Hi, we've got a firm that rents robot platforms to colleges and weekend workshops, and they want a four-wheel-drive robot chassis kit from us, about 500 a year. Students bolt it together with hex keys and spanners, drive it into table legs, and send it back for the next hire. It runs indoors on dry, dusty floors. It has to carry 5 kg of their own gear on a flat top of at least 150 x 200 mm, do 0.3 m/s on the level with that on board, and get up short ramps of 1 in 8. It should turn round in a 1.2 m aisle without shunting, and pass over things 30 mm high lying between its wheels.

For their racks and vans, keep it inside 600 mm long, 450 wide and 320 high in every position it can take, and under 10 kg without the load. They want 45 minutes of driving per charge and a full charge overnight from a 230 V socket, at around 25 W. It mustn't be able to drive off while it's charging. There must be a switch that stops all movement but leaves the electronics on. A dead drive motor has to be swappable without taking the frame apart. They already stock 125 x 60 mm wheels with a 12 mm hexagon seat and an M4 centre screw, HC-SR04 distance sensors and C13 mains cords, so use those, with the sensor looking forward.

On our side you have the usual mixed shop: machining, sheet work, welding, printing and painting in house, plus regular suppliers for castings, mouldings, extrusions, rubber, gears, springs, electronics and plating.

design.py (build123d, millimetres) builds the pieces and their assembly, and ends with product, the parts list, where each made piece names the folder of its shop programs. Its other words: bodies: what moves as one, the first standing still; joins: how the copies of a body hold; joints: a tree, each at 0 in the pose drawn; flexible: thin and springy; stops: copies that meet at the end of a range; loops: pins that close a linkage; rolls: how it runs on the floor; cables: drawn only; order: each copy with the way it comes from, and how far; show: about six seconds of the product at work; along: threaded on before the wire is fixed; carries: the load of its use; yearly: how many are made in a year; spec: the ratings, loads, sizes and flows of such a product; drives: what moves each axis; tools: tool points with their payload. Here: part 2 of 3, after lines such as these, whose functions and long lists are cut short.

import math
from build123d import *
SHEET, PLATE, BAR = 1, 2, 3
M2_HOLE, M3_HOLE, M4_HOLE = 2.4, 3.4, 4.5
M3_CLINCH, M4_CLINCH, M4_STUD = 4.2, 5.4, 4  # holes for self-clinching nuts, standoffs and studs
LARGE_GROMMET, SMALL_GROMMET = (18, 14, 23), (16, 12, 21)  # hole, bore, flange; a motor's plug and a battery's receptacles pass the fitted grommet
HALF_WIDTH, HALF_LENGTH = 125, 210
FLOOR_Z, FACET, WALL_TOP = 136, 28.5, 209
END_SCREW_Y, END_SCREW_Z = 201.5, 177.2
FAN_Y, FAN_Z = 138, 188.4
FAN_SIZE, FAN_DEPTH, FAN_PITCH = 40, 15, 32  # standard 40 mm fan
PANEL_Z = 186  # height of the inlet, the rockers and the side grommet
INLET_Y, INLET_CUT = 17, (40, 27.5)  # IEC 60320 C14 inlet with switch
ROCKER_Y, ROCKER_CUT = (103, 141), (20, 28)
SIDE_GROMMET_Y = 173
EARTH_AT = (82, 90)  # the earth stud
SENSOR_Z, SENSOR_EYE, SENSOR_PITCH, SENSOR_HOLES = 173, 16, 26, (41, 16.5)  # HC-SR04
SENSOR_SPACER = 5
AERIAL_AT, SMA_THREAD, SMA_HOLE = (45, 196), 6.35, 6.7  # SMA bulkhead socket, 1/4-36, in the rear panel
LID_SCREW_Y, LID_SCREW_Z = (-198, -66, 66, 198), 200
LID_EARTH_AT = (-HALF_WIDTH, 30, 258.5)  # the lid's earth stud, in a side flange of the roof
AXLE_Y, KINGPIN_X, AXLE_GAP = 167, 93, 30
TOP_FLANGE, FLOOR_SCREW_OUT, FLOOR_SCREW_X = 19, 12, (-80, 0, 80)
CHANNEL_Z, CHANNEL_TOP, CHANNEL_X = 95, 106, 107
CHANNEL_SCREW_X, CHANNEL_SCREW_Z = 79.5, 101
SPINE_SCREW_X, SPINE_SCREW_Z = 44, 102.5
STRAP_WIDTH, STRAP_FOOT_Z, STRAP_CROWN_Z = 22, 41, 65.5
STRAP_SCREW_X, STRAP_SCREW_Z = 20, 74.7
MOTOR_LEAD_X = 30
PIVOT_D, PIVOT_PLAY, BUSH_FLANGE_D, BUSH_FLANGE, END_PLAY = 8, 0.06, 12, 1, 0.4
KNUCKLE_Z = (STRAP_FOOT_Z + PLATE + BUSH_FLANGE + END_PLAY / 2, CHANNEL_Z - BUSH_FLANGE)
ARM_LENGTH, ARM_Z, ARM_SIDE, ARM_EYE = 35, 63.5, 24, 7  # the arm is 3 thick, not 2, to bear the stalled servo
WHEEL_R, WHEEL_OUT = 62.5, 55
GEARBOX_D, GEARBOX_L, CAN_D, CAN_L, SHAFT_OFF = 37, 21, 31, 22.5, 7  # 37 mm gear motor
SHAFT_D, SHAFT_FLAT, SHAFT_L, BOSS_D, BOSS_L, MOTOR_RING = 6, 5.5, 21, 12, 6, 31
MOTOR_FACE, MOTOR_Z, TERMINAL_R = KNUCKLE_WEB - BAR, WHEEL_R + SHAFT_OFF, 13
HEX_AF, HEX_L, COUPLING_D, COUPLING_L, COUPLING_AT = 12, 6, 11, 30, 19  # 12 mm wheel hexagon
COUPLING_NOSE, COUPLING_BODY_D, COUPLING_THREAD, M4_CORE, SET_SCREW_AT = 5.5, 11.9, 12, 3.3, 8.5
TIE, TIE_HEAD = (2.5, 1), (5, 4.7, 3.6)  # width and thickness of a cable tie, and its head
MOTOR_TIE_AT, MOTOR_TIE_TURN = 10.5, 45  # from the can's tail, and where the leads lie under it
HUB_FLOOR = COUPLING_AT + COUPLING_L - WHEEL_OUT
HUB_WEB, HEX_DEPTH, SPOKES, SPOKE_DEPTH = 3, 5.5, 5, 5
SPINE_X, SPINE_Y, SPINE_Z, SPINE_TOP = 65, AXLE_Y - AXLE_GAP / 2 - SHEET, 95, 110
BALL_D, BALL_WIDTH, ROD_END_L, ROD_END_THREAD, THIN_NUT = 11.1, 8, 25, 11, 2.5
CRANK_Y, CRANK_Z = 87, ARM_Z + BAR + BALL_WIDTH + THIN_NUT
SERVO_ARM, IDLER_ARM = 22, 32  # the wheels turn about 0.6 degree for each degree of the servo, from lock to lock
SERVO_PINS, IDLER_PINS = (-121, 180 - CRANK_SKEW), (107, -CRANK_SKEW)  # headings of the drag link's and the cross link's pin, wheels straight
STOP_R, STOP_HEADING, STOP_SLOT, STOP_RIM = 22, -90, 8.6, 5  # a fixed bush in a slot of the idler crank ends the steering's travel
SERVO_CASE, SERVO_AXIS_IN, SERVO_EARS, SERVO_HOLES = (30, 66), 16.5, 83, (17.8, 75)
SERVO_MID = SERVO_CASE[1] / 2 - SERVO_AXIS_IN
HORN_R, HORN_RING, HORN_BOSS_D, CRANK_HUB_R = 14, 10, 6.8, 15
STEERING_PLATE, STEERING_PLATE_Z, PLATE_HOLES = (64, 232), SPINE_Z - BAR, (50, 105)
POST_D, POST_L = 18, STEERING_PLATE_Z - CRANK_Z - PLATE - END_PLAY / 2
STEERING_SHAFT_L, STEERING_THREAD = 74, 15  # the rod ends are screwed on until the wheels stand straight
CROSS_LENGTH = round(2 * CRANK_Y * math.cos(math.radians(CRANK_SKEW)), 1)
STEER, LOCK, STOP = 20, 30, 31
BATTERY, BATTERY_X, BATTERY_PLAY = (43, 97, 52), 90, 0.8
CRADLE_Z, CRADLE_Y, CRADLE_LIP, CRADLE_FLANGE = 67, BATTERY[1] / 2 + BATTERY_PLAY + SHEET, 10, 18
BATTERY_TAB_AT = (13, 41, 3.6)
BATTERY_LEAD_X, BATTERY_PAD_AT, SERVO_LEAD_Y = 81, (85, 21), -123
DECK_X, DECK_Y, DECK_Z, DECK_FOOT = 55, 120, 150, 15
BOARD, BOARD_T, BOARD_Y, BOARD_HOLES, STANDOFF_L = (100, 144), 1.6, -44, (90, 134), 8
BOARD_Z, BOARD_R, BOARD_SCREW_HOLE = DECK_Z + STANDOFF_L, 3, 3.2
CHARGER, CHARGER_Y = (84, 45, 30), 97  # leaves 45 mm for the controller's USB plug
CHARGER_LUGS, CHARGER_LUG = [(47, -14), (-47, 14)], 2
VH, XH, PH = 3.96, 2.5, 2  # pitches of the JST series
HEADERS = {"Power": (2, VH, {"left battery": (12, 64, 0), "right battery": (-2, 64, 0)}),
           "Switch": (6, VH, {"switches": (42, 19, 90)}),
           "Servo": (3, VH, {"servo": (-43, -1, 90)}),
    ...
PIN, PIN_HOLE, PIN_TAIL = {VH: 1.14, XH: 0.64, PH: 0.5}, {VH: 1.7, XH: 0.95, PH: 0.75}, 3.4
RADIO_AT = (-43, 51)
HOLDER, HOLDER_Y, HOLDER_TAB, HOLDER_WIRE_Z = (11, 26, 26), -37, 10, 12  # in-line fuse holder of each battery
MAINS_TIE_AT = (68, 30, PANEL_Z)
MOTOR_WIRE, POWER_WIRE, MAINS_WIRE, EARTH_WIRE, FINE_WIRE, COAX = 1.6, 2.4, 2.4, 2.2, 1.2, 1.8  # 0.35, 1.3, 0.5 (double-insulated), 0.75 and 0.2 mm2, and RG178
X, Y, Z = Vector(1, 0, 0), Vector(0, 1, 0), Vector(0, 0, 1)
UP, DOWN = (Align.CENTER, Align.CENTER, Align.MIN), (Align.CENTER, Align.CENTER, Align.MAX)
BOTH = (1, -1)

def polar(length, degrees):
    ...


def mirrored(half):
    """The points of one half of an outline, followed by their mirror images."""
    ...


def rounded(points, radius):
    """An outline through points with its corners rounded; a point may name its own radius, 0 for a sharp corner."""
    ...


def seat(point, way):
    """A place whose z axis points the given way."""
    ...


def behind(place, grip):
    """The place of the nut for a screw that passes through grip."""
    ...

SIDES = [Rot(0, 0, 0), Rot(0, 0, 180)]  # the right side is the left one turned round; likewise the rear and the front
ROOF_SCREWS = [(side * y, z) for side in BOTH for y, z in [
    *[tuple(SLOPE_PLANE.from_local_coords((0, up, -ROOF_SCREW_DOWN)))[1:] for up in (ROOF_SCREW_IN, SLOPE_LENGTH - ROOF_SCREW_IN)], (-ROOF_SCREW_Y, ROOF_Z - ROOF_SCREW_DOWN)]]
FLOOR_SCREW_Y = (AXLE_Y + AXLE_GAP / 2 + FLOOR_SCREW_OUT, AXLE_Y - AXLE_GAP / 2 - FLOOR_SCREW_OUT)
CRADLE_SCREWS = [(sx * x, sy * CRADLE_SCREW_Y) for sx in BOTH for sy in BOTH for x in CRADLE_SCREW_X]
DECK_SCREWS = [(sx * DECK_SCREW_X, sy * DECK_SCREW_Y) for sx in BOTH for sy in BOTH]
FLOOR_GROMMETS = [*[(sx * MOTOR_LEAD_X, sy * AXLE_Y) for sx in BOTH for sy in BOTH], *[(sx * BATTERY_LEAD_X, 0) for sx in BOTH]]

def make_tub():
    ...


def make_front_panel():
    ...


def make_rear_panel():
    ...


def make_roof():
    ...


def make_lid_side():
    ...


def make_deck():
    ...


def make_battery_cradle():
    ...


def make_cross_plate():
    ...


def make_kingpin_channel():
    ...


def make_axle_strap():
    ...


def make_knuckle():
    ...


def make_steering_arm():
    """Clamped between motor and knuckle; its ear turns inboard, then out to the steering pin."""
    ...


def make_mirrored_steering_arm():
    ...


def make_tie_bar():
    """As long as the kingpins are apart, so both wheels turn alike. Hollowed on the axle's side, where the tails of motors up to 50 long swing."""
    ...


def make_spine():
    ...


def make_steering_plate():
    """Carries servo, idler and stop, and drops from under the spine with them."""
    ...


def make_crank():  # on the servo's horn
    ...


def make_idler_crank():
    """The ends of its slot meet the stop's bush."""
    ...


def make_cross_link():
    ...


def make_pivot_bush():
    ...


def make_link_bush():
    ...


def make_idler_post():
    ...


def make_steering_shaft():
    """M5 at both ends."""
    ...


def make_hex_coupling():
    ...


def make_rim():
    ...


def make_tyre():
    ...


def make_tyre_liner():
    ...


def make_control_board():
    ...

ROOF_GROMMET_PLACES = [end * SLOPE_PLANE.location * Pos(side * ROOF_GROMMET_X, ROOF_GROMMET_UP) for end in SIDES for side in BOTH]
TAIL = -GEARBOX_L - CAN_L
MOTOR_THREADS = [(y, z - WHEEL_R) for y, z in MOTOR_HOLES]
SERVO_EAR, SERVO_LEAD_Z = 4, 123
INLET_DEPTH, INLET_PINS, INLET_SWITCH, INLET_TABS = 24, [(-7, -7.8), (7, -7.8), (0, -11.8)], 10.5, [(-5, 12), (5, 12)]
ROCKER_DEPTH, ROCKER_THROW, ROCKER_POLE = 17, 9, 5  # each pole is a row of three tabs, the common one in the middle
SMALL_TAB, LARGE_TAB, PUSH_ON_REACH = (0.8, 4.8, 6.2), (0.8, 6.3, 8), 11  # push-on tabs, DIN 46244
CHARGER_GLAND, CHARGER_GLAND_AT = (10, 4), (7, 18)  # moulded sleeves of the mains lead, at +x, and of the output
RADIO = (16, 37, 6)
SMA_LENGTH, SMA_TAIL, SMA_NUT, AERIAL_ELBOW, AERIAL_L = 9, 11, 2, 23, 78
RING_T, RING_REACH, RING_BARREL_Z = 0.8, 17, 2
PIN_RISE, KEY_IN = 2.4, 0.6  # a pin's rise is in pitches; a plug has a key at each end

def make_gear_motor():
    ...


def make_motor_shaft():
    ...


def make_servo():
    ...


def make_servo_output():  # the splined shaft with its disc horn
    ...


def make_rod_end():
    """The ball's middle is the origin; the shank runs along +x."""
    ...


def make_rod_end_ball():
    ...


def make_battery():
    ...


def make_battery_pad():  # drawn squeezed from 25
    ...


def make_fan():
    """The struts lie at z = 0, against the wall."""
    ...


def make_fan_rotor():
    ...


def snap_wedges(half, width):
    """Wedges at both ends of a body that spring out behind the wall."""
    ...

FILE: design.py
def make_mains_inlet():
    long, wide = INLET_CUT
    with BuildPart() as inlet:
        with BuildSketch():
            RectangleRounded(wide + 2.5, long + 5, 2)
        extrude(amount=3)
        fillet(inlet.edges().group_by(Axis.Z)[-1], 0.6)
        with BuildSketch():
            RectangleRounded(wide - 0.4, long - 0.4, 1.5)
        extrude(amount=-INLET_DEPTH)
        with BuildSketch(Plane.XY.offset(3)):  # mouth for an IEC 60320 C13 plug
            add(rounded(mirrored([(7.3, -18.1), (12.3, -13.1), (12.3, -1.5)]), 0))
            with Locations(*INLET_PINS):
                Rectangle(2, 4, mode=Mode.SUBTRACT)
            with Locations((0, INLET_SWITCH)):
                Rectangle(19.2, 13)
        extrude(amount=-16.5, mode=Mode.SUBTRACT)
        with Locations(*[(x, y, 0) for x, y in INLET_PINS]):
            Box(2, 4, 3, align=UP, mode=Mode.SUBTRACT)
        with Locations(seat((0, INLET_SWITCH, 2), Y)):
            Cylinder(0.65, 14.6, mode=Mode.SUBTRACT)
        with Locations(*[(x, y, -INLET_DEPTH) for x, y in (INLET_PINS[2], *INLET_TABS)]):
            Box(*SMALL_TAB, align=DOWN)
        add(snap_wedges(wide / 2, 8))
    return inlet.part


def rocker(length, width, rise):
    """A hollowed rocker on its pivot, which lies along y."""
    with BuildPart() as key:
        with BuildSketch(Plane.XZ):
            with BuildLine():
                ThreePointArc((-length / 2, rise), (0, rise - 1.2), (length / 2, rise))
                Polyline((length / 2, rise), (length / 2 - 0.4, -3), (0.4 - length / 2, -3), (-length / 2, rise))
            make_face()
        extrude(amount=width / 2, both=True)
        Cylinder(0.6, width + 1.8, rotation=(90, 0, 0))
    return key.part


def make_mains_rocker():
    return rocker(17.4, 12.6, 3.6)


def make_switch():
    wide, long = ROCKER_CUT
    with BuildPart() as housing:
        with BuildSketch():
            RectangleRounded(long + 3, wide + 3, 2.5)
        extrude(amount=2)
        fillet(housing.edges().group_by(Axis.Z)[-1], 0.8)
        Box(long - 0.3, wide - 0.3, ROCKER_DEPTH, align=DOWN)
        Box(22, 17, 14, mode=Mode.SUBTRACT)
        with Locations((0, 0, 1)):
            Cylinder(0.65, 18.6, rotation=(90, 0, 0), mode=Mode.SUBTRACT)
        with Locations((0, 0, -ROCKER_DEPTH)):
            with GridLocations(ROCKER_THROW, 2 * ROCKER_POLE, 3, 2):
                Box(*LARGE_TAB, align=DOWN)
        add(snap_wedges(long / 2, 8))
    return housing.part


def make_switch_rocker():
    return rocker(20, 16.6, 6)


def make_ultrasonic_sensor():
    with BuildPart() as sensor:
        Box(45, 20.5, BOARD_T, align=DOWN)
        with GridLocations(*SENSOR_HOLES, 2, 2):
            Hole(1.1)
        with GridLocations(SENSOR_PITCH, 0, 2, 1):
            Cylinder(SENSOR_EYE / 2, 11.5, align=UP)
            with Locations((0, 0, 11.5)):
                Hole(SENSOR_EYE / 2 - 1.3, 0.5)  # the mesh lies a little below the rim
        with Locations((0, 6, -BOARD_T)):
            Box(10.2, 2.6, 12, align=DOWN)  # header with its lead's plug
        with Locations((-12, -2, -BOARD_T), (12, -2, -BOARD_T)):
            Box(4, 9, 1.6, align=DOWN)
    return sensor.part


def make_charger():
    """A sealed case with fixed leads: no terminal is open."""
    (gland_d, gland_l), (gland_y, gland_z) = CHARGER_GLAND, CHARGER_GLAND_AT
    with BuildPart() as charger:
        Box(*CHARGER, align=UP)
        fillet(charger.edges().filter_by(Axis.Z) + charger.edges().group_by(Axis.Z)[-1], 2)
        with BuildSketch():
            with Locations(*[(x - math.copysign(4, x), y) for x, y in CHARGER_LUGS]):
                SlotCenterToCenter(8, 9)
            with Locations(*CHARGER_LUGS):
                Circle(M3_HOLE / 2, mode=Mode.SUBTRACT)
        extrude(amount=CHARGER_LUG)
        with Locations(*[side * seat((CHARGER[0] / 2, gland_y, gland_z), X) for side in SIDES]):
            Cylinder(gland_d / 2, gland_l, align=UP)
    return charger.part


def make_radio():
    with BuildPart() as radio:
        Box(*RADIO, align=UP)
        fillet(radio.edges().filter_by(Axis.Z), 1.5)
    return radio.part


def make_aerial_socket():
    """The panel's outside lies at z = 0."""
    with BuildPart() as jack:
        with BuildSketch(Plane.XY.offset(-SHEET)):
            RegularPolygon(4, 6, major_radius=False)
        extrude(amount=-2)
        with Locations((0, 0, -SHEET)):
            Cylinder(SMA_THREAD / 2, SHEET + SMA_LENGTH, align=UP)
        Cylinder(1.6, SMA_TAIL, align=DOWN)  # crimp sleeve of the coaxial lead
        chamfer(jack.edges().group_by(Axis.Z)[-1], 0.4)
    return jack.part


def make_aerial():
    """A whip that is folded upright at its elbow."""
    mouth = SMA_NUT + 1.5
    with BuildPart() as aerial:
        with Locations((0, 0, mouth)):
            Cylinder(5, AERIAL_ELBOW + 5 - mouth, align=UP)
        fillet(aerial.edges().group_by(Axis.Z)[-1], 3)
        with Locations(seat((0, 0, AERIAL_ELBOW - 1), Y)):
            Cone(4.5, 3.5, AERIAL_L, align=UP)
        fillet(aerial.edges().group_by(Axis.Y)[-1], 2.5)
        Cylinder(SMA_THREAD / 2, SMA_LENGTH + 1.2, align=UP, mode=Mode.SUBTRACT)
    return aerial.part


def hull(circles, more):
    """Two circles, each grown by more, and the band between their common tangents."""
    (a, ra), (b, rb) = ((middle, d / 2 + more) for middle, d in circles)
    lean = math.degrees(math.acos((ra - rb) / (b - a).length))
    with BuildSketch() as band:
        add(rounded([tuple(middle + polar(r, heading(b - a) + side * lean))[:2] for middle, r, side in ((a, ra, -1), (b, rb, -1), (b, rb, 1), (a, ra, 1))], 0))
        for middle, r in ((a, ra), (b, rb)):
            with Locations(middle):
                Circle(r)
    return band.sketch


def cable_tie(*bundle):
    """Drawn tight round circles (middle, diameter), with its head at -y of the first and its tail cut off."""
    (width, thickness), (head_l, head_w, head_h) = TIE, TIE_HEAD
    with BuildPart() as tie:
        with BuildSketch():
            add(hull(bundle, thickness))
        extrude(amount=width / 2, both=True)
        with Locations(bundle[0][0] - Y * (bundle[0][1] + head_h) / 2):
            Box(head_l, head_h, head_w)
        extrude(hull(bundle, 0), head_w, both=True, mode=Mode.SUBTRACT)
    return tie.part


def make_motor_tie():  # takes the steering's pull off the solder tags
    return cable_tie((Vector(), CAN_D), (Y * (CAN_D / 2 - MOTOR_WIRE), 4.5 * MOTOR_WIRE))


def make_mains_tie():  # holds either core if it leaves its tab
    return cable_tie(*[(Y * side * MAINS_WIRE / 2, MAINS_WIRE) for side in (-1, 1)])


def make_fuse_holder():
    width, length, height = HOLDER
    with BuildPart() as holder:
        Box(width, length, HOLDER_WIRE_Z + 4, align=UP)
        Box(width, length - 8, height, align=UP)  # the cap over the fuse
        fillet(holder.edges().filter_by(Axis.Z), 1.5)
        with BuildSketch():
            with Locations((HOLDER_TAB / 2, 0)):
                SlotCenterToCenter(HOLDER_TAB, 9)
            with Locations((HOLDER_TAB, 0)):
                Circle(M3_HOLE / 2, mode=Mode.SUBTRACT)
        extrude(amount=2)
    return holder.part


def push_on(tab):
    """An insulated receptacle; the tab's tip is the origin, and the wire leaves along +z."""
    thick, wide, long = tab
    with BuildPart() as receptacle:
        Box(4.4, wide + 2.6, long - 0.2, align=DOWN)
        Cylinder(2.2, PUSH_ON_REACH, align=UP)
        Box(thick - 0.03, wide, long, align=DOWN, mode=Mode.SUBTRACT)
        Cylinder(1.25, PUSH_ON_REACH, align=UP, mode=Mode.SUBTRACT)
    return receptacle.part


def header_pin(kind):
    pitch = HEADERS[kind][1]
    with BuildPart() as pin:
        with Locations((0, 0, -PIN_TAIL)):
            Box(PIN[pitch], PIN[pitch], PIN_TAIL + PIN_RISE * pitch, align=UP)
    return pin.part


def socket(kind):
    """The header's shroud, with slots for the plug's two keys and a window for its barb."""
    poles, pitch, _ = HEADERS[kind]
    with BuildPart() as shroud:
        Box(poles * pitch + 2, 2 * pitch + 1, 2.6 * pitch, align=UP)
        with Locations((0, 0, 2)):
            Box(poles * pitch + 0.4, 2 * pitch - 0.6, 3 * pitch, align=UP, mode=Mode.SUBTRACT)
            with Locations(*mirrored([(poles * pitch / 2 - KEY_IN, pitch)])):
                Box(1.4, 2, 3 * pitch, align=UP, mode=Mode.SUBTRACT)
            with Locations((0, -pitch, 0.5)):
                Box(2.6, 2, 2.1, align=UP, mode=Mode.SUBTRACT)
        with GridLocations(pitch, 0, poles, 1):  # the pins are pressed in
            Box(PIN[pitch] - 0.03, PIN[pitch] - 0.03, 2, align=UP, mode=Mode.SUBTRACT)
    return shroud.part


def plug(kind):
    poles, pitch, _ = HEADERS[kind]
    with BuildPart() as housing:
        with Locations((0, 0, 2)):
            Box(poles * pitch + 0.2, 2 * pitch - 0.8, 4 * pitch - 2, align=UP)
            with Locations(*mirrored([(poles * pitch / 2 - KEY_IN, pitch - 0.4)])):
                Box(1.1, 1.6, 4 * pitch - 2, align=UP)
        with BuildSketch(Plane.YZ):
            Polygon((0.4 - pitch, 2.6), (0.4 - pitch, 4.5), (-0.1 - pitch, 4.5), align=None)
        extrude(amount=1.1, both=True)
        with GridLocations(pitch, 0, poles, 1):  # a cavity for each wire and its crimp contact
            add(header_pin(kind), mode=Mode.SUBTRACT)
            with Locations((0, 0, PIN_RISE * pitch)):
                Cylinder(0.34 * pitch, 2 * pitch, align=UP, mode=Mode.SUBTRACT)
    return housing.part


def make_ring_terminal():
    with BuildPart() as terminal:
        with BuildSketch():
            Circle(4)
            Rectangle(9, 4, align=(Align.MIN, Align.CENTER))
            Circle(2.15, mode=Mode.SUBTRACT)
        extrude(amount=RING_T)
        with BuildSketch(Plane.YZ.offset(RING_REACH - 9)):
            with Locations((0, RING_BARREL_Z)):
                Circle(2.2)
        extrude(amount=9)
    return terminal.part


def grommet(hole, bore, flange_d):
    """The sheet lies between z = 0 and z = -1; a tapered lip leads it in."""
    with BuildPart() as ring:
        Cylinder(flange_d / 2, 2, align=UP)
        fillet(ring.edges().filter_by(GeomType.CIRCLE), 0.7)
        Cylinder(hole / 2, SHEET, align=DOWN)
        with Locations((0, 0, -SHEET)):
            Cone(hole / 2 - 0.3, hole / 2 + 0.7, 2, align=DOWN)
        Hole(bore / 2)
    return ring.part


def button_screw(d, length):
    head_d, head, key = {3: (5.7, 1.65, 2), 4: (7.6, 2.2, 2.5), 5: (9.5, 2.75, 3)}[d]
    with BuildPart() as screw:
        with BuildSketch(Plane.XZ):
            with BuildLine():
                Polyline((0.4 * d, head), (0, head), (0, -length), (0.38 * d, -length), (d / 2, 0.12 * d - length), (d / 2, 0), (head_d / 2, 0), (head_d / 2, 0.15 * head))
                RadiusArc((head_d / 2, 0.15 * head), (0.4 * d, head), -head_d / 2)
            make_face()
        revolve(axis=Axis.Z)
        with BuildSketch(Plane.XY.offset(head)):
            RegularPolygon(key / 2, 6, major_radius=False)
        extrude(amount=-0.65 * head, mode=Mode.SUBTRACT)
    return screw.part


def socket_screw(d, length, key, head=(0, 0)):
    """A cap screw, or a set screw if it has no head."""
    with BuildPart() as screw:
        Cylinder(d / 2, length, align=DOWN)
        chamfer(screw.edges().group_by(Axis.Z)[0], 0.12 * d)
        if head[1]:
            Cylinder(head[0] / 2, head[1], align=UP)
        with BuildSketch(Plane.XY.offset(head[1])):
            RegularPolygon(key / 2, 6, major_radius=False)
        extrude(amount=-0.75 * key, mode=Mode.SUBTRACT)
    return screw.part


def nut(d, across, height, insert=0):
    with BuildPart() as hexagon:
        with BuildSketch():
            RegularPolygon(across / 2, 6, major_radius=False)
        extrude(amount=height)
        with BuildSketch(Plane.XZ):
            edge, land = 0.58 * across, 0.06 * across
            Polygon((0, 0), (across / 2, 0), (edge, land), (edge, height - land), (across / 2, height), (0, height), align=None)
        revolve(axis=Axis.Z, mode=Mode.INTERSECT)
        if insert:
            with Locations((0, 0, height)):
                Cone(0.47 * across, 0.4 * across, insert, align=UP)
        Hole(d / 2)
    return hexagon.part


def make_flange_nut():
    """M4; the teeth under the flange are left plain."""
    with BuildPart() as flanged:
        add(nut(4, 7, 4.6))
        Cylinder(5, 0.8, align=UP)
        with Locations((0, 0, 0.8)):
            Cone(5, 3.4, 0.7, align=UP)
        Hole(2)
    return flanged.part


def stud(length):
    """A self-clinching M4 stud; its ribbed head, which is pressed flush into the sheet's far face, is left out."""
    with BuildPart() as pin:
        Cylinder(M4_STUD / 2, length, align=UP)
        chamfer(pin.edges().group_by(Axis.Z)[-1], 0.48)
    return pin.part


def sleeve(bore, d, length, shank=0):
    """A spacer or standoff, or with a shank a self-clinching nut."""
    with BuildPart() as ring:
        Cylinder(d / 2, length, align=UP)
        if shank:
            Cylinder(shank / 2, 0.9, align=DOWN)
        Hole(bore / 2)
    return ring.part


# ---------------------------------------------------------------- the linkage as it stands

def meet(a, reach_a, b, reach_b, near):
    """The point at reach_a from a and reach_b from b that lies nearer to near."""
    way, span = (b - a).normalized(), (b - a).length
    along = (reach_a ** 2 - reach_b ** 2 + span ** 2) / (2 * span)
    return min((a + way * along + Z.cross(way) * side * math.sqrt(reach_a ** 2 - along ** 2) for side in BOTH), key=lambda p: (p - near).length)


def heading(way):
    return math.degrees(math.atan2(way.Y, way.X))


SERVO_AT, IDLER_AT = Vector(0, -CRANK_Y), Vector(0, CRANK_Y)
STOP_AT = IDLER_AT + polar(STOP_R, STOP_HEADING)
HORN_HOLES = [polar(HORN_RING, SERVO_PINS[1] + 90 * k) for k in range(4)]
CORNERS = {"front left": (1, -1), "front right": (-1, -1), "rear left": (1, 1), "rear right": (-1, 1)}
KINGPINS = [Vector(sx * KINGPIN_X, sy * AXLE_Y) for sx, sy in CORNERS.values()]


def servo_pin(k, turn=0):
    """The drag link's (0) or the cross link's (1) pin on the servo's crank."""
    return SERVO_AT + polar(SERVO_ARM, SERVO_PINS[k] + turn)


def idler_pin(k, turn=0):
    return IDLER_AT + polar(IDLER_ARM, IDLER_PINS[k] + turn)


DRAG_LENGTHS = [(KINGPINS[0] + Y * ARM_LENGTH - servo_pin(0)).length, (KINGPINS[2] - Y * ARM_LENGTH - idler_pin(0)).length]


def linkage(steer):
    """Turns of the servo, the idler and the rear knuckles from their middles when the front wheels are turned right by steer."""
    servo = heading(meet(SERVO_AT, SERVO_ARM, KINGPINS[0] + polar(ARM_LENGTH, 90 - steer), DRAG_LENGTHS[0], servo_pin(0)) - SERVO_AT) - SERVO_PINS[0]
    idler = heading(meet(IDLER_AT, IDLER_ARM, servo_pin(1, servo), CROSS_LENGTH, idler_pin(1)) - IDLER_AT) - IDLER_PINS[1]
    rear = heading(meet(KINGPINS[2], ARM_LENGTH, idler_pin(0, idler), DRAG_LENGTHS[1], KINGPINS[2] - Y * ARM_LENGTH) - KINGPINS[2]) + 90
    return servo, idler, rear


SERVO_TURN, IDLER_TURN, REAR_STEER = linkage(STEER)
CRANK_PINS, CROSS_PINS = ([servo_pin(k, SERVO_TURN), idler_pin(k, IDLER_TURN)] for k in range(2))
STEERS = [-STEER, -STEER, REAR_STEER, REAR_STEER]
HANDS = [-sx * sy for sx, sy in CORNERS.values()]
KNUCKLES = [Pos(pin) * Rot(0, 0, steer + 90 * (1 - sx)) for pin, steer, (sx, _) in zip(KINGPINS, STEERS, CORNERS.values())]
ARM_PINS = [(k * Pos(0, hand * ARM_LENGTH)).position for k, hand in zip(KNUCKLES, HANDS)]


# ---------------------------------------------------------------- places

SPOKE_TURN, MAINS_TILT = 16, 14
AXLES = [end * Pos(0, -AXLE_Y) for end in SIDES]
MOTORS = [k * seat((MOTOR_FACE, 0, WHEEL_R), X) for k in KNUCKLES]
SHAFTS = [m * Rot(0, 0, SPOKE_TURN) for m in MOTORS]
COUPLINGS = [s * Pos(0, 0, COUPLING_AT - MOTOR_FACE) for s in SHAFTS]
WHEELS = [s * Pos(0, 0, WHEEL_OUT - MOTOR_FACE) for s in SHAFTS]
CRANKS = [Pos(SERVO_AT) * Rot(0, 0, SERVO_TURN), Pos(IDLER_AT) * Rot(0, 0, IDLER_TURN)]
BALL_Z = ARM_Z + BAR + BALL_WIDTH / 2
DRAG_LINKS = [Pos(a + Z * BALL_Z) * Rot(0, 0, heading(b - a)) for a, b in zip(CRANK_PINS, ARM_PINS[::2])]
ROD_ENDS = [link * end for link, length in zip(DRAG_LINKS, DRAG_LENGTHS) for end in (Pos(), Pos(length, 0) * Rot(0, 0, 180))]
LINK_DROP = BAR + END_PLAY / 2
TIE_BARS = [Pos((ARM_PINS[2 * k] + ARM_PINS[2 * k + 1]) / 2 + Z * (ARM_Z - LINK_DROP)) * end for k, end in enumerate(SIDES)]
CROSS_LINK = Pos((CROSS_PINS[0] + CROSS_PINS[1]) / 2 + Z * (CRANK_Z - LINK_DROP)) * Rot(0, 0, heading(CROSS_PINS[1] - CROSS_PINS[0]))
LINK_PINS = [*[p + Z * ARM_Z for p in ARM_PINS], *[p + Z * CRANK_Z for p in CROSS_PINS]]
LINK_BUSHES = [seat(p - Z * (BAR + END_PLAY), Z) for p in LINK_PINS]
POSTS = [IDLER_AT, STOP_AT]
PIVOT_BUSHES = [*[seat(p + Z * (STRAP_FOOT_Z + PLATE + BUSH_FLANGE), Z) for p in KINGPINS], *[seat(p + Z * KNUCKLE_Z[1], -Z) for p in KINGPINS],
                *[seat(p + Z * (CRANK_Z - END_PLAY / 2), Z) for p in POSTS]]
KINGPIN_SCREWS = [b * Pos(0, 0, PLATE + END_PLAY) for b in PIVOT_BUSHES[:8]]
CRANK_PIN_SCREWS = [seat(p + Z * (CRANK_Z + PLATE), Z) for p in CRANK_PINS]
LOCK_NUTS = [*[behind(s, PLATE + END_PLAY + BUSH_FLANGE + sheet) for s, sheet in zip(KINGPIN_SCREWS, [PLATE] * 4 + [SHEET] * 4)], *[behind(b, BUSH_FLANGE) for b in LINK_BUSHES],
             *[behind(s, PLATE + THIN_NUT + BALL_WIDTH) for s in CRANK_PIN_SCREWS], *[seat(p + Z * SPINE_Z, Z) for p in POSTS]]
PLATE_FACE = AXLE_GAP / 2 + SHEET
CHANNEL_SCREWS = [a * seat((x, y * PLATE_FACE, CHANNEL_SCREW_Z), Y * y) for a in AXLES for x, y in [(0, -1), *[(sx * CHANNEL_SCREW_X, sy) for sx in BOTH for sy in BOTH]]]
# The spine's screws are driven through the empty holes of the outer cross plates
SPINE_SCREWS = [a * seat((x, AXLE_GAP / 2 - SHEET, z), -Y) for a in AXLES for x, z in mirrored([(SPINE_SCREW_X, SPINE_SCREW_Z)])]
STRAP_SCREWS = [a * seat((sx * STRAP_SCREW_X, sy * PLATE_FACE, STRAP_SCREW_Z), Y * sy) for a in AXLES for sx in BOTH for sy in BOTH]
FLOOR_TOP = FLOOR_Z + SHEET
# Three to each cross plate, in the order of the plates
FLOOR_SCREWS = [(seat((x, sy * y, FLOOR_TOP + panel), Z), 2 * SHEET + panel) for sy in (-1, 1) for y, panel in zip(FLOOR_SCREW_Y, (SHEET, 0)) for x in FLOOR_SCREW_X]
TRAY_SCREWS = [*[seat((x, y, FLOOR_Z - SHEET), -Z) for x, y in CRADLE_SCREWS], *[seat((x, y, FLOOR_Z), -Z) for x, y in DECK_SCREWS]]
SERVO_SCREWS = [seat((sx * SERVO_HOLES[0] / 2, SERVO_MID - CRANK_Y + sy * SERVO_HOLES[1] / 2, STEERING_PLATE_Z), -Z) for sx in BOTH for sy in BOTH]
PLATE_SCREWS = [seat(hole.position + Z * STEERING_PLATE_Z, -Z) for hole in GridLocations(*PLATE_HOLES, 2, 3).locations]
END_SCREWS = [end * seat((sx * HALF_WIDTH, -END_SCREW_Y, END_SCREW_Z), X * sx) for end in SIDES for sx in BOTH]
LID_SCREWS = [side * seat((HALF_WIDTH + SHEET, y, LID_SCREW_Z), X) for side in SIDES for y in LID_SCREW_Y]
ROOF_SCREW_PLACES = [side * seat((HALF_WIDTH + SHEET, y, z), X) for side in SIDES for y, z in ROOF_SCREWS]
FANS = [side * seat((HALF_WIDTH - SHEET, -FAN_Y, FAN_Z), -X) for side in SIDES]
FAN_SCREWS = [behind(f * Pos(sx * FAN_PITCH / 2, sy * FAN_PITCH / 2), SHEET) for f in FANS for sx in BOTH for sy in BOTH]
INLET, *SWITCHES = [Location(Plane((HALF_WIDTH, y, PANEL_Z), Z, X)) for y in (INLET_Y, *ROCKER_Y)]
ROCKERS = [INLET * Pos(0, INLET_SWITCH, 2) * Rot(0, -MAINS_TILT, 0), *[s * Pos(0, 0, 1) for s in SWITCHES]]
SENSOR = seat((0, SHEET + SENSOR_SPACER - HALF_LENGTH, SENSOR_Z), -Y)
SENSOR_POSTS = [SENSOR * Pos(sx * SENSOR_HOLES[0] / 2, sy * SENSOR_HOLES[1] / 2) for sx in BOTH for sy in BOTH]
STANDOFFS = [Pos(sx * BOARD_HOLES[0] / 2, BOARD_Y + sy * BOARD_HOLES[1] / 2, DECK_Z) for sx in BOTH for sy in BOTH]
CHARGER_PLACE, RADIO_PLACE = Pos(0, CHARGER_Y, DECK_Z + SHEET), Pos(*RADIO_AT, DECK_Z + SHEET)
CHARGER_SCREWS = [CHARGER_PLACE * Pos(*lug, CHARGER_LUG) for lug in CHARGER_LUGS]
AERIAL = SIDES[1] * seat((AERIAL_AT[0], -HALF_LENGTH, AERIAL_AT[1]), -Y)
MOTOR_TIES = [m * Pos(0, SHAFT_OFF, TAIL + MOTOR_TIE_AT) * Rot(0, 0, -hand * MOTOR_TIE_TURN) for m, hand in zip(MOTORS, HANDS)]
BATTERIES = [side * Pos(BATTERY_X, 0, CRADLE_Z + SHEET) for side in SIDES]
HOLDERS = [side * Pos(BATTERY_LEAD_X, HOLDER_Y, FLOOR_TOP) for side in SIDES]
# Tips of the tabs that are wired: plus and minus of each battery; live, neutral and earth; the common and one throw of both poles of each switch
BATTERY_TABS = [b * Location(Plane((BATTERY_TAB_AT[0], side * (BATTERY_TAB_AT[1] - SMALL_TAB[2]), BATTERY[2] + BATTERY_TAB_AT[2]), Z, Y * -side)) for b in BATTERIES for side in (-1, 1)]
MAINS_TABS = [behind(INLET * Pos(*tab), INLET_DEPTH + SMALL_TAB[2]) for tab in (*INLET_TABS, INLET_PINS[2])]
SWITCH_TABS = [behind(s * Pos(throw, pole * ROCKER_POLE), ROCKER_DEPTH + LARGE_TAB[2]) for s in SWITCHES for pole in BOTH for throw in (0, ROCKER_THROW)]
SOCKETS = {name: Pos(x, BOARD_Y + y, BOARD_Z + BOARD_T) * Rot(0, 0, turn) for *_, places in HEADERS.values() for name, (x, y, turn) in places.items()}
SOCKET_PITCH = {name: pitch for _, pitch, places in HEADERS.values() for name in places}
HEADER_PLACES = {kind: [SOCKETS[name] for name in places] for kind, (*_, places) in HEADERS.items()}
PIN_PLACES = {kind: [place * pole for place in HEADER_PLACES[kind] for pole in GridLocations(pitch, 0, poles, 1).locations] for kind, (poles, pitch, _) in HEADERS.items()}
M4_NUT, EARTH_WASHER = 3.2, 0.5
# Each earth wire has its own toothed washer, ring and nut: those of inlet and lid on the floor's stud, the last on the lid's
EARTH_STUDS = [Pos(*EARTH_AT, FLOOR_Z), Location(Plane(LID_EARTH_AT, -Z, X))]
EARTH_RINGS = [EARTH_STUDS[n] * Pos(0, 0, SHEET + EARTH_WASHER + (RING_T + M4_NUT + EARTH_WASHER) * k) * Rot(0, 0, turn) for n, k, turn in ((0, 0, -90), (0, 1, 100), (1, 0, 0))]
SET_SCREWS = [c * seat((0, SHAFT_FLAT - SHAFT_D / 2 + 4, SET_SCREW_AT), Y) for c in COUPLINGS]
WHEEL_SCREWS = [w * Pos(0, 0, HUB_FLOOR + HUB_WEB) for w in WHEELS]
MOTOR_SCREWS = [m * Pos(x, y, BAR + PLATE) for m in MOTORS for x, y in MOTOR_THREADS]
HORN_SCREWS = [CRANKS[0] * seat(p + Z * CRANK_Z, -Z) for p in HORN_HOLES]
LARGE_GROMMETS = [*ROOF_GROMMET_PLACES, *[side * seat((HALF_WIDTH, SIDE_GROMMET_Y, PANEL_Z), X) for side in SIDES], Pos(0, SERVO_LEAD_Y, FLOOR_TOP)]
FRAME_NUTS, SPINE_NUTS = [behind(s, 2 * SHEET) for s in CHANNEL_SCREWS], [behind(s, 3 * SHEET) for s in SPINE_SCREWS]
STRAP_NUTS = [behind(s, SHEET + PLATE) for s in STRAP_SCREWS]

if __name__ == "__main__":
    m3x6, m4x8, m4x10, m4x12 = button_screw(3, 6), button_screw(4, 8), button_screw(4, 10), button_screw(4, 12)
    m4_lock_nut, m3_clinch, m4_clinch = nut(4, 7, M4_NUT, 1.8), sleeve(3, 6.3, 1.5, M3_CLINCH), sleeve(4, 7.9, 2, M4_CLINCH)

    def many(piece, places):
        return [place * piece for place in places]

    assembly = Compound(children=[
        Pos() * make_tub(),  # Tub-1
        Pos() * make_front_panel(),  # Front panel-1
        SIDES[1] * make_rear_panel(),  # Rear panel-1
        Pos() * make_roof(),  # Roof-1
        *many(make_lid_side(), SIDES),  # Lid side
        Pos() * make_deck(),  # Deck-1
        *many(make_battery_cradle(), SIDES),  # Battery cradle
        *many(make_cross_plate(), [a * face * Pos(0, -AXLE_GAP / 2) for a in AXLES for face in SIDES]),  # Cross plate
        *many(make_kingpin_channel(), AXLES),  # Kingpin channel
        *many(make_axle_strap(), AXLES),  # Axle strap
        *many(make_knuckle(), KNUCKLES),  # Knuckle
        *many(make_steering_arm(), KNUCKLES[::3]),  # Steering arm
        *many(make_mirrored_steering_arm(), KNUCKLES[1:3]),  # Mirrored steering arm
        *many(make_tie_bar(), TIE_BARS),  # Tie bar
        Pos() * make_spine(),  # Spine-1
        Pos(0, 0, STEERING_PLATE_Z) * make_steering_plate(),  # Steering plate-1
        CRANKS[0] * Pos(0, 0, CRANK_Z) * make_crank(),  # Crank-1
        CRANKS[1] * Pos(0, 0, CRANK_Z) * make_idler_crank(),  # Idler crank-1
        CROSS_LINK * make_cross_link(),  # Cross link-1
        *many(make_pivot_bush(), PIVOT_BUSHES),  # Pivot bush
        *many(make_link_bush(), LINK_BUSHES),  # Link bush
        *many(make_idler_post(), [Pos(p + Z * (STEERING_PLATE_Z - POST_L)) for p in POSTS]),  # Idler post
        *many(make_steering_shaft(), [link * seat(((length - STEERING_SHAFT_L) / 2, 0, 0), X) for link, length in zip(DRAG_LINKS, DRAG_LENGTHS)]),  # Steering shaft
        *many(make_hex_coupling(), COUPLINGS),  # Hex coupling
        *many(make_rim(), WHEELS),  # Rim
        *many(make_tyre(), WHEELS),  # Tyre
        *many(make_tyre_liner(), WHEELS),  # Tyre liner
        Pos(0, BOARD_Y, BOARD_Z) * make_control_board(),  # Control board-1
        *many(make_gear_motor(), MOTORS),  # Gear motor
        *many(make_motor_shaft(), SHAFTS),  # Motor shaft
        Pos(SERVO_AT) * make_servo(),  # Servo-1
        CRANKS[0] * make_servo_output(),  # Servo output-1
        *many(make_rod_end(), ROD_ENDS),  # Rod end
        *many(make_rod_end_ball(), ROD_ENDS),  # Rod end ball
        *many(make_battery(), BATTERIES),  # Battery
        *many(make_battery_pad(), [Pos(sx * BATTERY_PAD_AT[0], sy * BATTERY_PAD_AT[1], FLOOR_Z) for sx in BOTH for sy in BOTH]),  # Battery pad
        *many(make_fuse_holder(), HOLDERS),  # Fuse holder
        *many(make_fan(), FANS),  # Fan
        *many(make_fan_rotor(), FANS),  # Fan rotor
        INLET * make_mains_inlet(),  # Mains inlet-1
        ROCKERS[0] * make_mains_rocker(),  # Mains rocker-1
        *many(make_switch(), SWITCHES),  # Switch
        *many(make_switch_rocker(), ROCKERS[1:]),  # Switch rocker
        SENSOR * make_ultrasonic_sensor(),  # Ultrasonic sensor-1
        CHARGER_PLACE * make_charger(),  # Charger-1
        RADIO_PLACE * make_radio(),  # Radio-1
        AERIAL * make_aerial_socket(),  # Aerial socket-1
        AERIAL * nut(SMA_THREAD, 8, SMA_NUT),  # Aerial nut-1
        AERIAL * make_aerial(),  # Aerial-1
        *many(socket("Power"), HEADER_PLACES["Power"]),  # Power socket
        *many(header_pin("Power"), PIN_PLACES["Power"]),  # Power pin
        *many(plug("Power"), HEADER_PLACES["Power"]),  # Power plug
        *many(socket("Switch"), HEADER_PLACES["Switch"]),  # Switch socket
        *many(header_pin("Switch"), PIN_PLACES["Switch"]),  # Switch pin
        *many(plug("Switch"), HEADER_PLACES["Switch"]),  # Switch plug
        *many(socket("Servo"), HEADER_PLACES["Servo"]),  # Servo socket
        *many(header_pin("Servo"), PIN_PLACES["Servo"]),  # Servo pin
        *many(plug("Servo"), HEADER_PLACES["Servo"]),  # Servo plug
        *many(socket("Motor"), HEADER_PLACES["Motor"]),  # Motor socket
        *many(header_pin("Motor"), PIN_PLACES["Motor"]),  # Motor pin
        *many(plug("Motor"), HEADER_PLACES["Motor"]),  # Motor plug
        *many(socket("Charger"), HEADER_PLACES["Charger"]),  # Charger socket
        *many(header_pin("Charger"), PIN_PLACES["Charger"]),  # Charger pin
        *many(plug("Charger"), HEADER_PLACES["Charger"]),  # Charger plug
        *many(socket("Signal"), HEADER_PLACES["Signal"]),  # Signal socket
        *many(header_pin("Signal"), PIN_PLACES["Signal"]),  # Signal pin
        *many(plug("Signal"), HEADER_PLACES["Signal"]),  # Signal plug
        *many(socket("Fan"), HEADER_PLACES["Fan"]),  # Fan socket
        *many(header_pin("Fan"), PIN_PLACES["Fan"]),  # Fan pin
        *many(plug("Fan"), HEADER_PLACES["Fan"]),  # Fan plug
        *many(socket("Radio"), HEADER_PLACES["Radio"]),  # Radio socket
        *many(header_pin("Radio"), PIN_PLACES["Radio"]),  # Radio pin
        *many(plug("Radio"), HEADER_PLACES["Radio"]),  # Radio plug
        *many(make_motor_tie(), MOTOR_TIES),  # Motor tie
        seat(MAINS_TIE_AT, -Y) * make_mains_tie(),  # Mains tie-1
        *many(push_on(SMALL_TAB), [*BATTERY_TABS, *MAINS_TABS]),  # Small receptacle

        *many(push_on(LARGE_TAB), SWITCH_TABS),  # Large receptacle
        *many(make_ring_terminal(), EARTH_RINGS),  # Earth terminal
        *many(grommet(*LARGE_GROMMET), LARGE_GROMMETS),  # Large grommet
        *many(grommet(*SMALL_GROMMET), [*[a * Pos(sx * MOTOR_LEAD_X, 0, CHANNEL_Z + SHEET) for a in AXLES for sx in BOTH], *[Pos(x, y, FLOOR_TOP) for x, y in FLOOR_GROMMETS]]),  # Small grommet
        *many(button_screw(5, 12), KINGPIN_SCREWS),  # Kingpin screw
        *many(button_screw(5, 14), [seat(p + Z * PLATE, Z) for p in LINK_PINS[4:]]),  # Link screw
        *many(button_screw(5, 16), [seat(LINK_PINS[k] + Z * BAR, Z) for k in (1, 3)]),  # Tie screw
        *many(button_screw(5, 25), [seat(LINK_PINS[k] + Z * (BAR + BALL_WIDTH), Z) for k in (0, 2)]),  # Arm screw
        *many(button_screw(5, 20), CRANK_PIN_SCREWS),  # Crank screw
        *many(nut(5, 8, THIN_NUT), [behind(s, PLATE) for s in CRANK_PIN_SCREWS]),  # Crank nut
        *many(button_screw(5, 30), [behind(b, BUSH_FLANGE) for b in PIVOT_BUSHES[8:]]),  # Idler screw
        *many(nut(5, 8, 4.7, 1.5), LOCK_NUTS),  # Lock nut
        *many(nut(5, 8, THIN_NUT), [r * seat((ROD_END_L, 0, 0), X) for r in ROD_ENDS]),  # Jam nut
        *many(m4x10, CHANNEL_SCREWS),  # Frame screw
        *many(m4_lock_nut, FRAME_NUTS),  # Frame nut
        *many(m4x8, SPINE_SCREWS),  # Spine screw
        *many(m4_clinch, SPINE_NUTS),  # Spine nut
        *many(m4x8, PLATE_SCREWS),  # Plate screw
        *many(m4_clinch, [behind(s, BAR + SHEET) for s in PLATE_SCREWS]),  # Plate nut
        *many(m4x8, STRAP_SCREWS),  # Strap screw
        *many(m4_clinch, STRAP_NUTS),  # Strap nut
        *many(m4x10, [place for place, _ in FLOOR_SCREWS]),  # Floor screw
        *many(m4_clinch, [behind(*screw) for screw in FLOOR_SCREWS]),  # Floor nut
        *many(m4x8, TRAY_SCREWS),  # Tray screw
        *many(make_flange_nut(), [behind(s, 2 * SHEET) for s in TRAY_SCREWS]),  # Tray nut
        *many(button_screw(4, 14), SERVO_SCREWS),  # Servo screw
        *many(m4_lock_nut, [behind(s, BAR + SERVO_EAR) for s in SERVO_SCREWS]),  # Servo nut
        *many(m3x6, HORN_SCREWS),  # Horn screw
        *many(button_screw(3, 8), MOTOR_SCREWS),  # Motor screw
        *many(socket_screw(4, 4, 2), SET_SCREWS),  # Set screw
        *many(m4x12, WHEEL_SCREWS),  # Wheel screw
        *many(m4x8, [*END_SCREWS, *LID_SCREWS]),  # Panel screw
        *many(m4_clinch, [behind(s, 2 * SHEET) for s in (*END_SCREWS, *LID_SCREWS)]),  # Panel nut
        *many(m3x6, ROOF_SCREW_PLACES),  # Roof screw
        *many(m3_clinch, [behind(s, 2 * SHEET) for s in ROOF_SCREW_PLACES]),  # Roof nut
        *many(button_screw(3, 20), FAN_SCREWS),  # Fan screw
        *many(nut(3, 5.5, 2.4), [behind(s, SHEET + FAN_DEPTH) for s in FAN_SCREWS]),  # Fan nut
        *many(sleeve(2.2, 4, SENSOR_SPACER), SENSOR_POSTS),  # Sensor spacer
        *many(socket_screw(2, 12, 1.5, (3.8, 2)), [p * Pos(0, 0, SENSOR_SPACER + SHEET) for p in SENSOR_POSTS]),  # Sensor screw
        *many(nut(2, 4, 1.6), [behind(p, BOARD_T) for p in SENSOR_POSTS]),  # Sensor nut
        *many(sleeve(3, M3_CLINCH, STANDOFF_L), STANDOFFS),  # Standoff
        *many(m3x6, [s * Pos(0, 0, STANDOFF_L + BOARD_T) for s in STANDOFFS]),  # Board screw
        *many(button_screw(3, 5), CHARGER_SCREWS),  # Charger screw
        *many(m3_clinch, [behind(s, CHARGER_LUG + SHEET) for s in CHARGER_SCREWS]),  # Charger nut
        *many(button_screw(3, 5), [h * Pos(HOLDER_TAB, 0, 2) for h in HOLDERS]),  # Holder screw
        *many(m3_clinch, [behind(h * Pos(HOLDER_TAB, 0), SHEET) for h in HOLDERS]),  # Holder nut
        EARTH_STUDS[0] * stud(12),  # Earth stud-1
        EARTH_STUDS[1] * stud(8),  # Lid stud-1
        *many(sleeve(4.3, 8, EARTH_WASHER), [ring * Pos(0, 0, -EARTH_WASHER) for ring in EARTH_RINGS]),  # Toothed washer
        *many(nut(4, 7, M4_NUT), [ring * Pos(0, 0, RING_T) for ring in EARTH_RINGS]),  # Earth nut
    ])


# ---------------------------------------------------------------- product

def copies(name, numbers):
    """Names of copies: the first so many, or those of the given numbers."""
    return [f"{name}-{k}" for k in (range(1, numbers + 1) if isinstance(numbers, int) else numbers)]


def out(place):
    """The way a place's z axis points."""
    return place.z_axis.direction


def put(names, way=Z, travel=30):
    return {"put": [names] if isinstance(names, str) else names, "from": way, "travel": travel}


def lead_in(names, *moves):
    return {"put": [names] if isinstance(names, str) else names, "path": moves}


def tied(name):
    return {"put": [name], "in_place": "tied"}


def each(names, places, travel=30):
    """Screws, nuts and the like, each along its own axis."""
    return [put(name, out(place), travel) for name, place in zip(names, places)]


def axle_steps(n):
    """The front (0) or rear (1) axle, with its knuckles and motors."""
    pair, axle, inward = (2 * n, 2 * n + 1), ("front axle", "rear axle")[n], Y * (1 - 2 * n)
    lower, upper = ([k + first for k in pair] for first in (1, 5))
    steps = [put(f"Kingpin channel-{n + 1}"), put(copies("Small grommet", lower)), put(copies("Pivot bush", upper), -Z), put(copies("Knuckle", lower), -Z)]
    # The driver reaches an upper kingpin through the knuckle's lower eye, which is still empty; a lower one is drawn tight by its nut
    steps += [lead_in(f"Kingpin screw-{k + 5}", Z * -13, out(MOTORS[k]) * -20, Z * -60) for k in pair]
    steps += [put(copies("Lock nut", upper)), put(copies("Pivot bush", lower), -Z),
              {"group": f"{axle} strap", "steps": [put(f"Axle strap-{n + 1}"), *[lead_in(f"Strap nut-{k + 1}", out(STRAP_NUTS[k]) * 5, Z * 20) for k in range(4 * n, 4 * n + 4)]]}, put(f"@{axle} strap", -Z, 50)]
    steps += [lead_in(f"Kingpin screw-{k + 1}", Z * 13, KNUCKLES[k].y_axis.direction * 40) for k in pair]
    steps += [put(copies("Lock nut", lower), -Z)]
    for k, way in ((2 * n, -inward), (2 * n + 1, inward)):
        steps += [{"group": f"cross plate {k + 1}", "steps": [put(f"Cross plate-{k + 1}"), put(copies("Floor nut", range(3 * k + 1, 3 * k + 4)), -Z)]}, put(f"@cross plate {k + 1}", way)]
    steps += each(copies("Strap screw", range(4 * n + 1, 4 * n + 5)), STRAP_SCREWS[4 * n:])
    steps += bolts(range(5 * n, 5 * n + 5))
    for k in pair:  # a motor goes in, and comes out, with the axle's frame closed and its lead on it
        way, aside = out(MOTORS[k]), KNUCKLES[k].y_axis.direction * MOTOR_WAYS[k]
        drive = [put([f"Gear motor-{k + 1}", f"Motor shaft-{k + 1}"]), put(ARMS[k], way), *([put(f"Tie screw-{n + 1}")] if k % 2 else [])]
        steps += [{"group": f"drive {k + 1}", "steps": drive}, lead_in(f"@drive {k + 1}", way * -18.5, aside * 70), put(copies("Motor screw", range(6 * k + 1, 6 * k + 7)), way),
                  tied(f"Motor tie-{k + 1}"), put(f"Hex coupling-{k + 1}", way), put(f"Set screw-{k + 1}", out(SET_SCREWS[k]), 8)]
    return {"group": axle, "steps": steps}


def earth_wire(k):
    return [put(f"{name}-{k + 1}", out(EARTH_RINGS[k]), 90) for name in ("Toothed washer", "Earth terminal", "Earth nut")]


def bolts(numbers):
    """Frame screws, whose nuts drop into the kingpin channel."""
    return [step for k in numbers for step in (put(f"Frame screw-{k + 1}", out(CHANNEL_SCREWS[k]), 35), lead_in(f"Frame nut-{k + 1}", out(FRAME_NUTS[k]) * 8.5, Z * 50))]


def drag_link_steps(n):
    way = DRAG_LINKS[n].x_axis.direction
    steps = [put(f"Steering shaft-{n + 1}")]
    for k, end in ((2 * n + 1, -way), (2 * n + 2, way)):
        steps += [put(f"Jam nut-{k}", end), put([f"Rod end-{k}", f"Rod end ball-{k}"], end)]
    return [{"group": f"drag link {n + 1}", "steps": steps}, put(f"@drag link {n + 1}", -Z)]


def hinge(name, on, at, axis=Z, moves=None, **more):
    return {"name": name, "type": "hinge", "on": on, "moves": moves or name, "at": at, "axis": axis, **more}


def made(name, material, finish, **more):
    return {name: {"folder": name.lower().replace(" ", "_"), "material": material, "finish": finish, **more}}


def unit(bought, material, finish, grams, threads=()):
    return {"bought": bought, "material": material, "finish": finish, "grams": grams, **({"threads": threads} if threads else {})}


def connector(kind):
    """Shroud, pin and plug of one kind of lead; each series has its grams a pole."""
    poles, pitch, _ = HEADERS[kind]
    series, shroud, pin, housing = {VH: ("VH", 0.2, 0.14, 0.3), XH: ("XH", 0.08, 0.033, 0.12), PH: ("PH", 0.05, 0.017, 0.06)}[pitch]
    size = f"JST {series}, {poles} poles"
    return {f"{kind} socket": unit(f"shrouded pin header {size}", "pa66", "white plastic", round(poles * shroud, 2)), f"{kind} pin": unit(f"shrouded pin header {size}", "brass", "tin", pin),
            f"{kind} plug": unit(f"keyed plug with crimp contacts {size}", "pa66", "white plastic", round(poles * housing, 2))}


def thread(d, start, end, male=False):
    return {"male": male, "d": d, "pitch": {3: 0.5, 4: 0.7, 5: 0.8, SMA_THREAD: 0.706}[d], "from": start, "to": end}


ARMS, MOTOR_WAYS = ["Steering arm-1", "Mirrored steering arm-1", "Mirrored steering arm-2", "Steering arm-2"], (1, 1, -1, -1)
SHROUDS, PLUGS = ([name for kind, places in HEADER_PLACES.items() for name in copies(f"{kind} {part}", len(places))] for part in ("socket", "plug"))
PIN_ROWS = [copies(f"{kind} pin", range(k * poles + 1, (k + 1) * poles + 1)) for kind, (poles, _, places) in HEADERS.items() for k in range(len(places))]
STEEL, STRONG_STEEL, BLACK, BLUE_GREY = "steel DC01", "structural steel S355", "#2b2b2d paint", "#708094 paint"
MOTOR_NAME = "gear motor 37 mm, 12 V, 168.75:1, 60 rpm free, 0.235 N m at 53 rpm, 2 A stalled"
SERVO_NAME = "hobby servo large, 66 x 30, 7.4 V, 3.9 N m (40 kg cm), with aluminium disc horn"
WHEEL_NAME = "crawler wheel 125 x 60: nylon rim with 12 mm hexagon seat, glued rubber tyre and foam liner"
ROD_END_NAME, FAN_NAME = "slim female rod end M5, right-hand, bore 5", "axial fan with brushless motor, 40 x 40 x 15, 12 V 1.2 W"
INLET_NAME, SWITCH_NAME = "IEC appliance inlet with switch, C14, 10 A 250 V, linked inside, snap-in", "rocker switch 31 x 23, double pole, double throw, centre off, 16 A, snap-in"
# A screw or jam nut that no nylon insert, serration or toothed washer locks goes on with medium threadlocker
DARK_SCREWS = {"Kingpin screw": "M5x12", "Link screw": "M5x14", "Tie screw": "M5x16", "Arm screw": "M5x25", "Crank screw": "M5x20", "Idler screw": "M5x30", "Frame screw": "M4x10",
               "Spine screw": "M4x8", "Plate screw": "M4x8", "Strap screw": "M4x8", "Tray screw": "M4x8", "Servo screw": "M4x14", "Horn screw": "M3x6", "Motor screw": "M3x8",
               "Wheel screw": "M4x12", "Panel screw": "M4x8", "Roof screw": "M3x6", "Fan screw": "M3x20"}
BRIGHT_PARTS = {"Floor screw": "ISO7380 M4x10", "Board screw": "ISO7380 M3x6", "Holder screw": "ISO7380 M3x5", "Charger screw": "ISO7380 M3x5", "Sensor screw": "ISO4762 M2x12",
                "Set screw": "ISO4026 M4x4", "Lock nut": "ISO7040 M5", "Jam nut": "ISO4035 M5", "Crank nut": "ISO4035 M5", "Frame nut": "ISO10511 M4", "Floor nut": "CLINCH M4", "Servo nut": "ISO10511 M4",
                "Earth nut": "ISO4032 M4", "Fan nut": "ISO4032 M3", "Sensor nut": "ISO4032 M2", "Panel nut": "CLINCH M4", "Spine nut": "CLINCH M4", "Plate nut": "CLINCH M4",
                "Roof nut": "CLINCH M3", "Holder nut": "CLINCH M3", "Charger nut": "CLINCH M3", "Standoff": "STANDOFF M3x8", "Earth stud": "STUD M4x12", "Lid stud": "STUD M4x8"}
STRAIGHT, RIGHT_LOCK, LEFT_LOCK, RIGHT_STOP, LEFT_STOP = (round(linkage(steer)[0] - SERVO_TURN, 1) for steer in (0, LOCK, -LOCK, STOP, -STOP))


def laid(body, radius, *points):
    """A wire's way in straight runs from point to point, with bends of the given radius."""
    points = [Vector(p) for p in points]
    ways = [(b - a).normalized() for a, b in zip(points, points[1:])]
    through = [[body, points[0], ways[0]]]
    for corner, before, after in zip(points[1:], ways, ways[1:]):
        reach = radius * math.tan(math.radians(before.get_angle(after) / 2))
        through += [[body, corner - before * reach, before], [body, corner + after * reach, after]]
    return [*through, [body, points[-1], ways[-1]]]


def lead(d, colour, *points):
    return {"d": d, "finish": f"{colour} plastic", "through": laid("frame", 4.5 * d, *points)}


def into_plug(name, side, level):
    """The last run of a lead: from its level in the loom down through a plug to the pin that lies side half pitches from the middle."""
    pitch = SOCKET_PITCH[name]
    top = (SOCKETS[name] * Pos(side * pitch / 2, 0, PIN_RISE * pitch)).position
    return (top.X, top.Y, level), top


def motor_lead(k, side):
    """From its tag back along the can and under the tie; in a slack loop to the kingpin channel; up through the floor. The rear ones run forward under the deck."""
    corner, (sx, sy) = list(CORNERS.items())[k]
    bend, top, way = 3.3 * MOTOR_WIRE, side * sx, out(MOTORS[k])
    tag = (MOTORS[k] * Pos(0, SHAFT_OFF + top * TERMINAL_R, TAIL - 4)).position
    held = (MOTOR_TIES[k] * Rot(0, 0, 3 * top * HANDS[k]) * Pos(0, (CAN_D + MOTOR_WIRE) / 2)).position
    turn = bend + (1 - top) * 0.9  # the lower tag's wire turns round the upper one's, over the top of the can
    back, ahead, over = held - way * (MOTOR_TIE_AT + 10), held + way * (turn + 2.5), MOTOR_TIES[k].x_axis.direction * -HANDS[k] * (2 * turn + 0.2)
    on_knuckle = laid(f"{corner} knuckle", bend, tag, tag - way * 6, back, ahead, ahead + over, held + over)
    x, y = sx * MOTOR_LEAD_X, sy * (AXLE_Y - top * 1.2)
    loop = [(x + sx * MOTOR_LOOP, y, CHANNEL_Z - 10), (x + sx * MOTOR_LOOP, y, CHANNEL_Z - 18), (x, y, CHANNEL_Z - 18), (x, y, CHANNEL_TOP)]
    x, y, level = x + side * 1.2, sy * AXLE_Y, LOOM_Z[1]
    run = [(x, y, level)] if sy < 0 else [(x, y, DECK_Z - 3.6), (x, -DECK_Y - 10, DECK_Z - 3.6), (x, -DECK_Y - 10, level)]
    wire = lead(MOTOR_WIRE, POLE_COLOURS[side], (x, y, FLOOR_Z - 4), *run, *into_plug(f"{corner} motor", side, level))
    return {**wire, "through": [*on_knuckle, *laid("frame", bend, *loop), *wire["through"]]}


def off_tab(tab, reach):
    """A run from a tab's tip straight out through its receptacle."""
    return tab.position, tab.position + out(tab) * reach


def battery_leads(k, name):
    """Both are fed down through one grommet, receptacle first; plus goes to its fuse before the board."""
    sx, level = BOTH[k], LOOM_Z[2]
    plus, minus = ([tip, corner, Vector(sx * BATTERY_LEAD_X, corner.Y, corner.Z)] for tip, corner in (off_tab(tab, abs(tab.position.Y) - 2) for tab in BATTERY_TABS[2 * k:2 * k + 2]))
    enters, leaves = ((HOLDERS[k] * Pos(0, end * HOLDER[1] / 2, HOLDER_WIRE_Z)).position for end in BOTH)
    riser = leaves - Y * sx * 12
    return [lead(POWER_WIRE, "red", *plus, (enters.X, plus[-1].Y, enters.Z), enters),
            lead(POWER_WIRE, "red", leaves, riser, (riser.X, riser.Y, level - 2), (sx * DECK_X, 12 - sx * 14, level - 2), *into_plug(name, -1, level - 2)),
            lead(POWER_WIRE, "black", *minus, minus[-1] + Z * 38, (sx * DECK_X, 16, level + 3), *into_plug(name, 1, level + 3))]


def switch_lead(colour, k, side, x, level):
    """From the k-th tab to its lane, which runs above the mains lead."""
    tip, corner = off_tab(SWITCH_TABS[k], 19)
    return lead(POWER_WIRE, colour, tip, corner, (x, tip.Y - 10, level), *into_plug("switches", side, level))


def switch_link():
    """Joins the second poles of both switches, so that either one drops the brake relays."""
    first, second = (off_tab(SWITCH_TABS[k], 22) for k in (2, 6))
    return lead(POWER_WIRE, "yellow", *first, (first[1] + second[1]) / 2 - Vector(6, 0, 18), *reversed(second))


def fan_lead(name, place, side):
    root = place * Pos(FAN_SIZE / 2, 10 + side * 0.8, FAN_DEPTH / 2)
    start, way, level = root.position, root.x_axis.direction, LOOM_Z[0] - side * 0.8
    return lead(FINE_WIRE, POLE_COLOURS[side], start, start + way * 14, start + way * 26 + out(place) * 20 + Z * (level - start.Z), *into_plug(name, side, level))


def servo_lead(side, colour):
    x, y, level = side * 0.9, SERVO_LEAD_Y, LOOM_Z[2] + side
    return lead(MOTOR_WIRE, colour, (x, -CRANK_Y - SERVO_AXIS_IN, SERVO_LEAD_Z), (x, y, SERVO_LEAD_Z), (x, y, level), *into_plug("servo", side, level))


def sensor_lead(side, colour):
    start, level = (SENSOR * Pos(side * 1.27, 6, -BOARD_T - 12)).position, LOOM_Z[3] + side * 0.8
    return lead(FINE_WIRE, colour, start, start + Y * 12, (start.X, start.Y + 40, level), *into_plug("sensor", side, level))


def radio_lead(side, colour):
    start, level = (RADIO_PLACE * Pos(-RADIO[0] / 2, side * 0.8 - 12, RADIO[2] / 2)).position, LOOM_Z[0] - side * 0.8
    corner = start - X * (14 + side * 1.2)
    return lead(FINE_WIRE, colour, start, corner, (corner.X, corner.Y, level), *into_plug("radio", side, level))


def aerial_lead():
    start, end = (RADIO_PLACE * Pos(-RADIO[0] / 2, 14, RADIO[2] / 2)).position, (AERIAL * Pos(0, 0, -SMA_TAIL)).position
    return lead(COAX, "brown", start, start - X * 16, start + Vector(-16, 60, 6), end - Y * 25, end)


def off_charger(end, side, d, reach):
    """A run of one core straight out of the charger's mains (0) or output (1) sleeve."""
    gland = CHARGER_PLACE * SIDES[end] * seat((CHARGER[0] / 2 + CHARGER_GLAND[1], *CHARGER_GLAND_AT), X)
    return off_tab(gland * Pos(0, side * (d / 2 + 0.1)), reach)


def mains_lead(k, colour):
    """One core of the charger's own lead: from the inlet through the tie."""
    side = 2 * k - 1
    held, (end, turn) = Vector(MAINS_TIE_AT) + Z * side * MAINS_WIRE / 2, off_charger(0, side, MAINS_WIRE, MAINS_TIE_AT[0] - CHARGER[0] / 2 - CHARGER_GLAND[1])
    tip = MAINS_TABS[k].position
    return lead(MAINS_WIRE, colour, tip, (held.X, tip.Y, tip.Z), held - Y * 4, held + Y * 20, turn, end)


def charger_lead(side):
    (end, turn), level = off_charger(1, -side, MOTOR_WIRE, 11 + side * 1.2), LOOM_Z[1] + side * 1.2
    return lead(MOTOR_WIRE, POLE_COLOURS[side], end, turn, (turn.X, turn.Y, level), *into_plug("charger", 2 * side, level))


def at_earth(k, reach):
    return [(EARTH_RINGS[k] * Pos(RING_REACH + along, 0, RING_BARREL_Z)).position for along in (0, reach)]


LOOM_Z, POLE_COLOURS, FOUR_POLES = (183, 190, 196, 203), {-1: "red", 1: "black"}, (-3, -1, 1, 3)
MOTOR_LOOP = 12  # width of the loop that hangs under the channel; it holds 20 mm of slack, of which the steering takes 10
LID_LOOP = [(66, 135, 150), (0, 180, 190), (-70, 100, 212)]  # slack to lay the lid aside
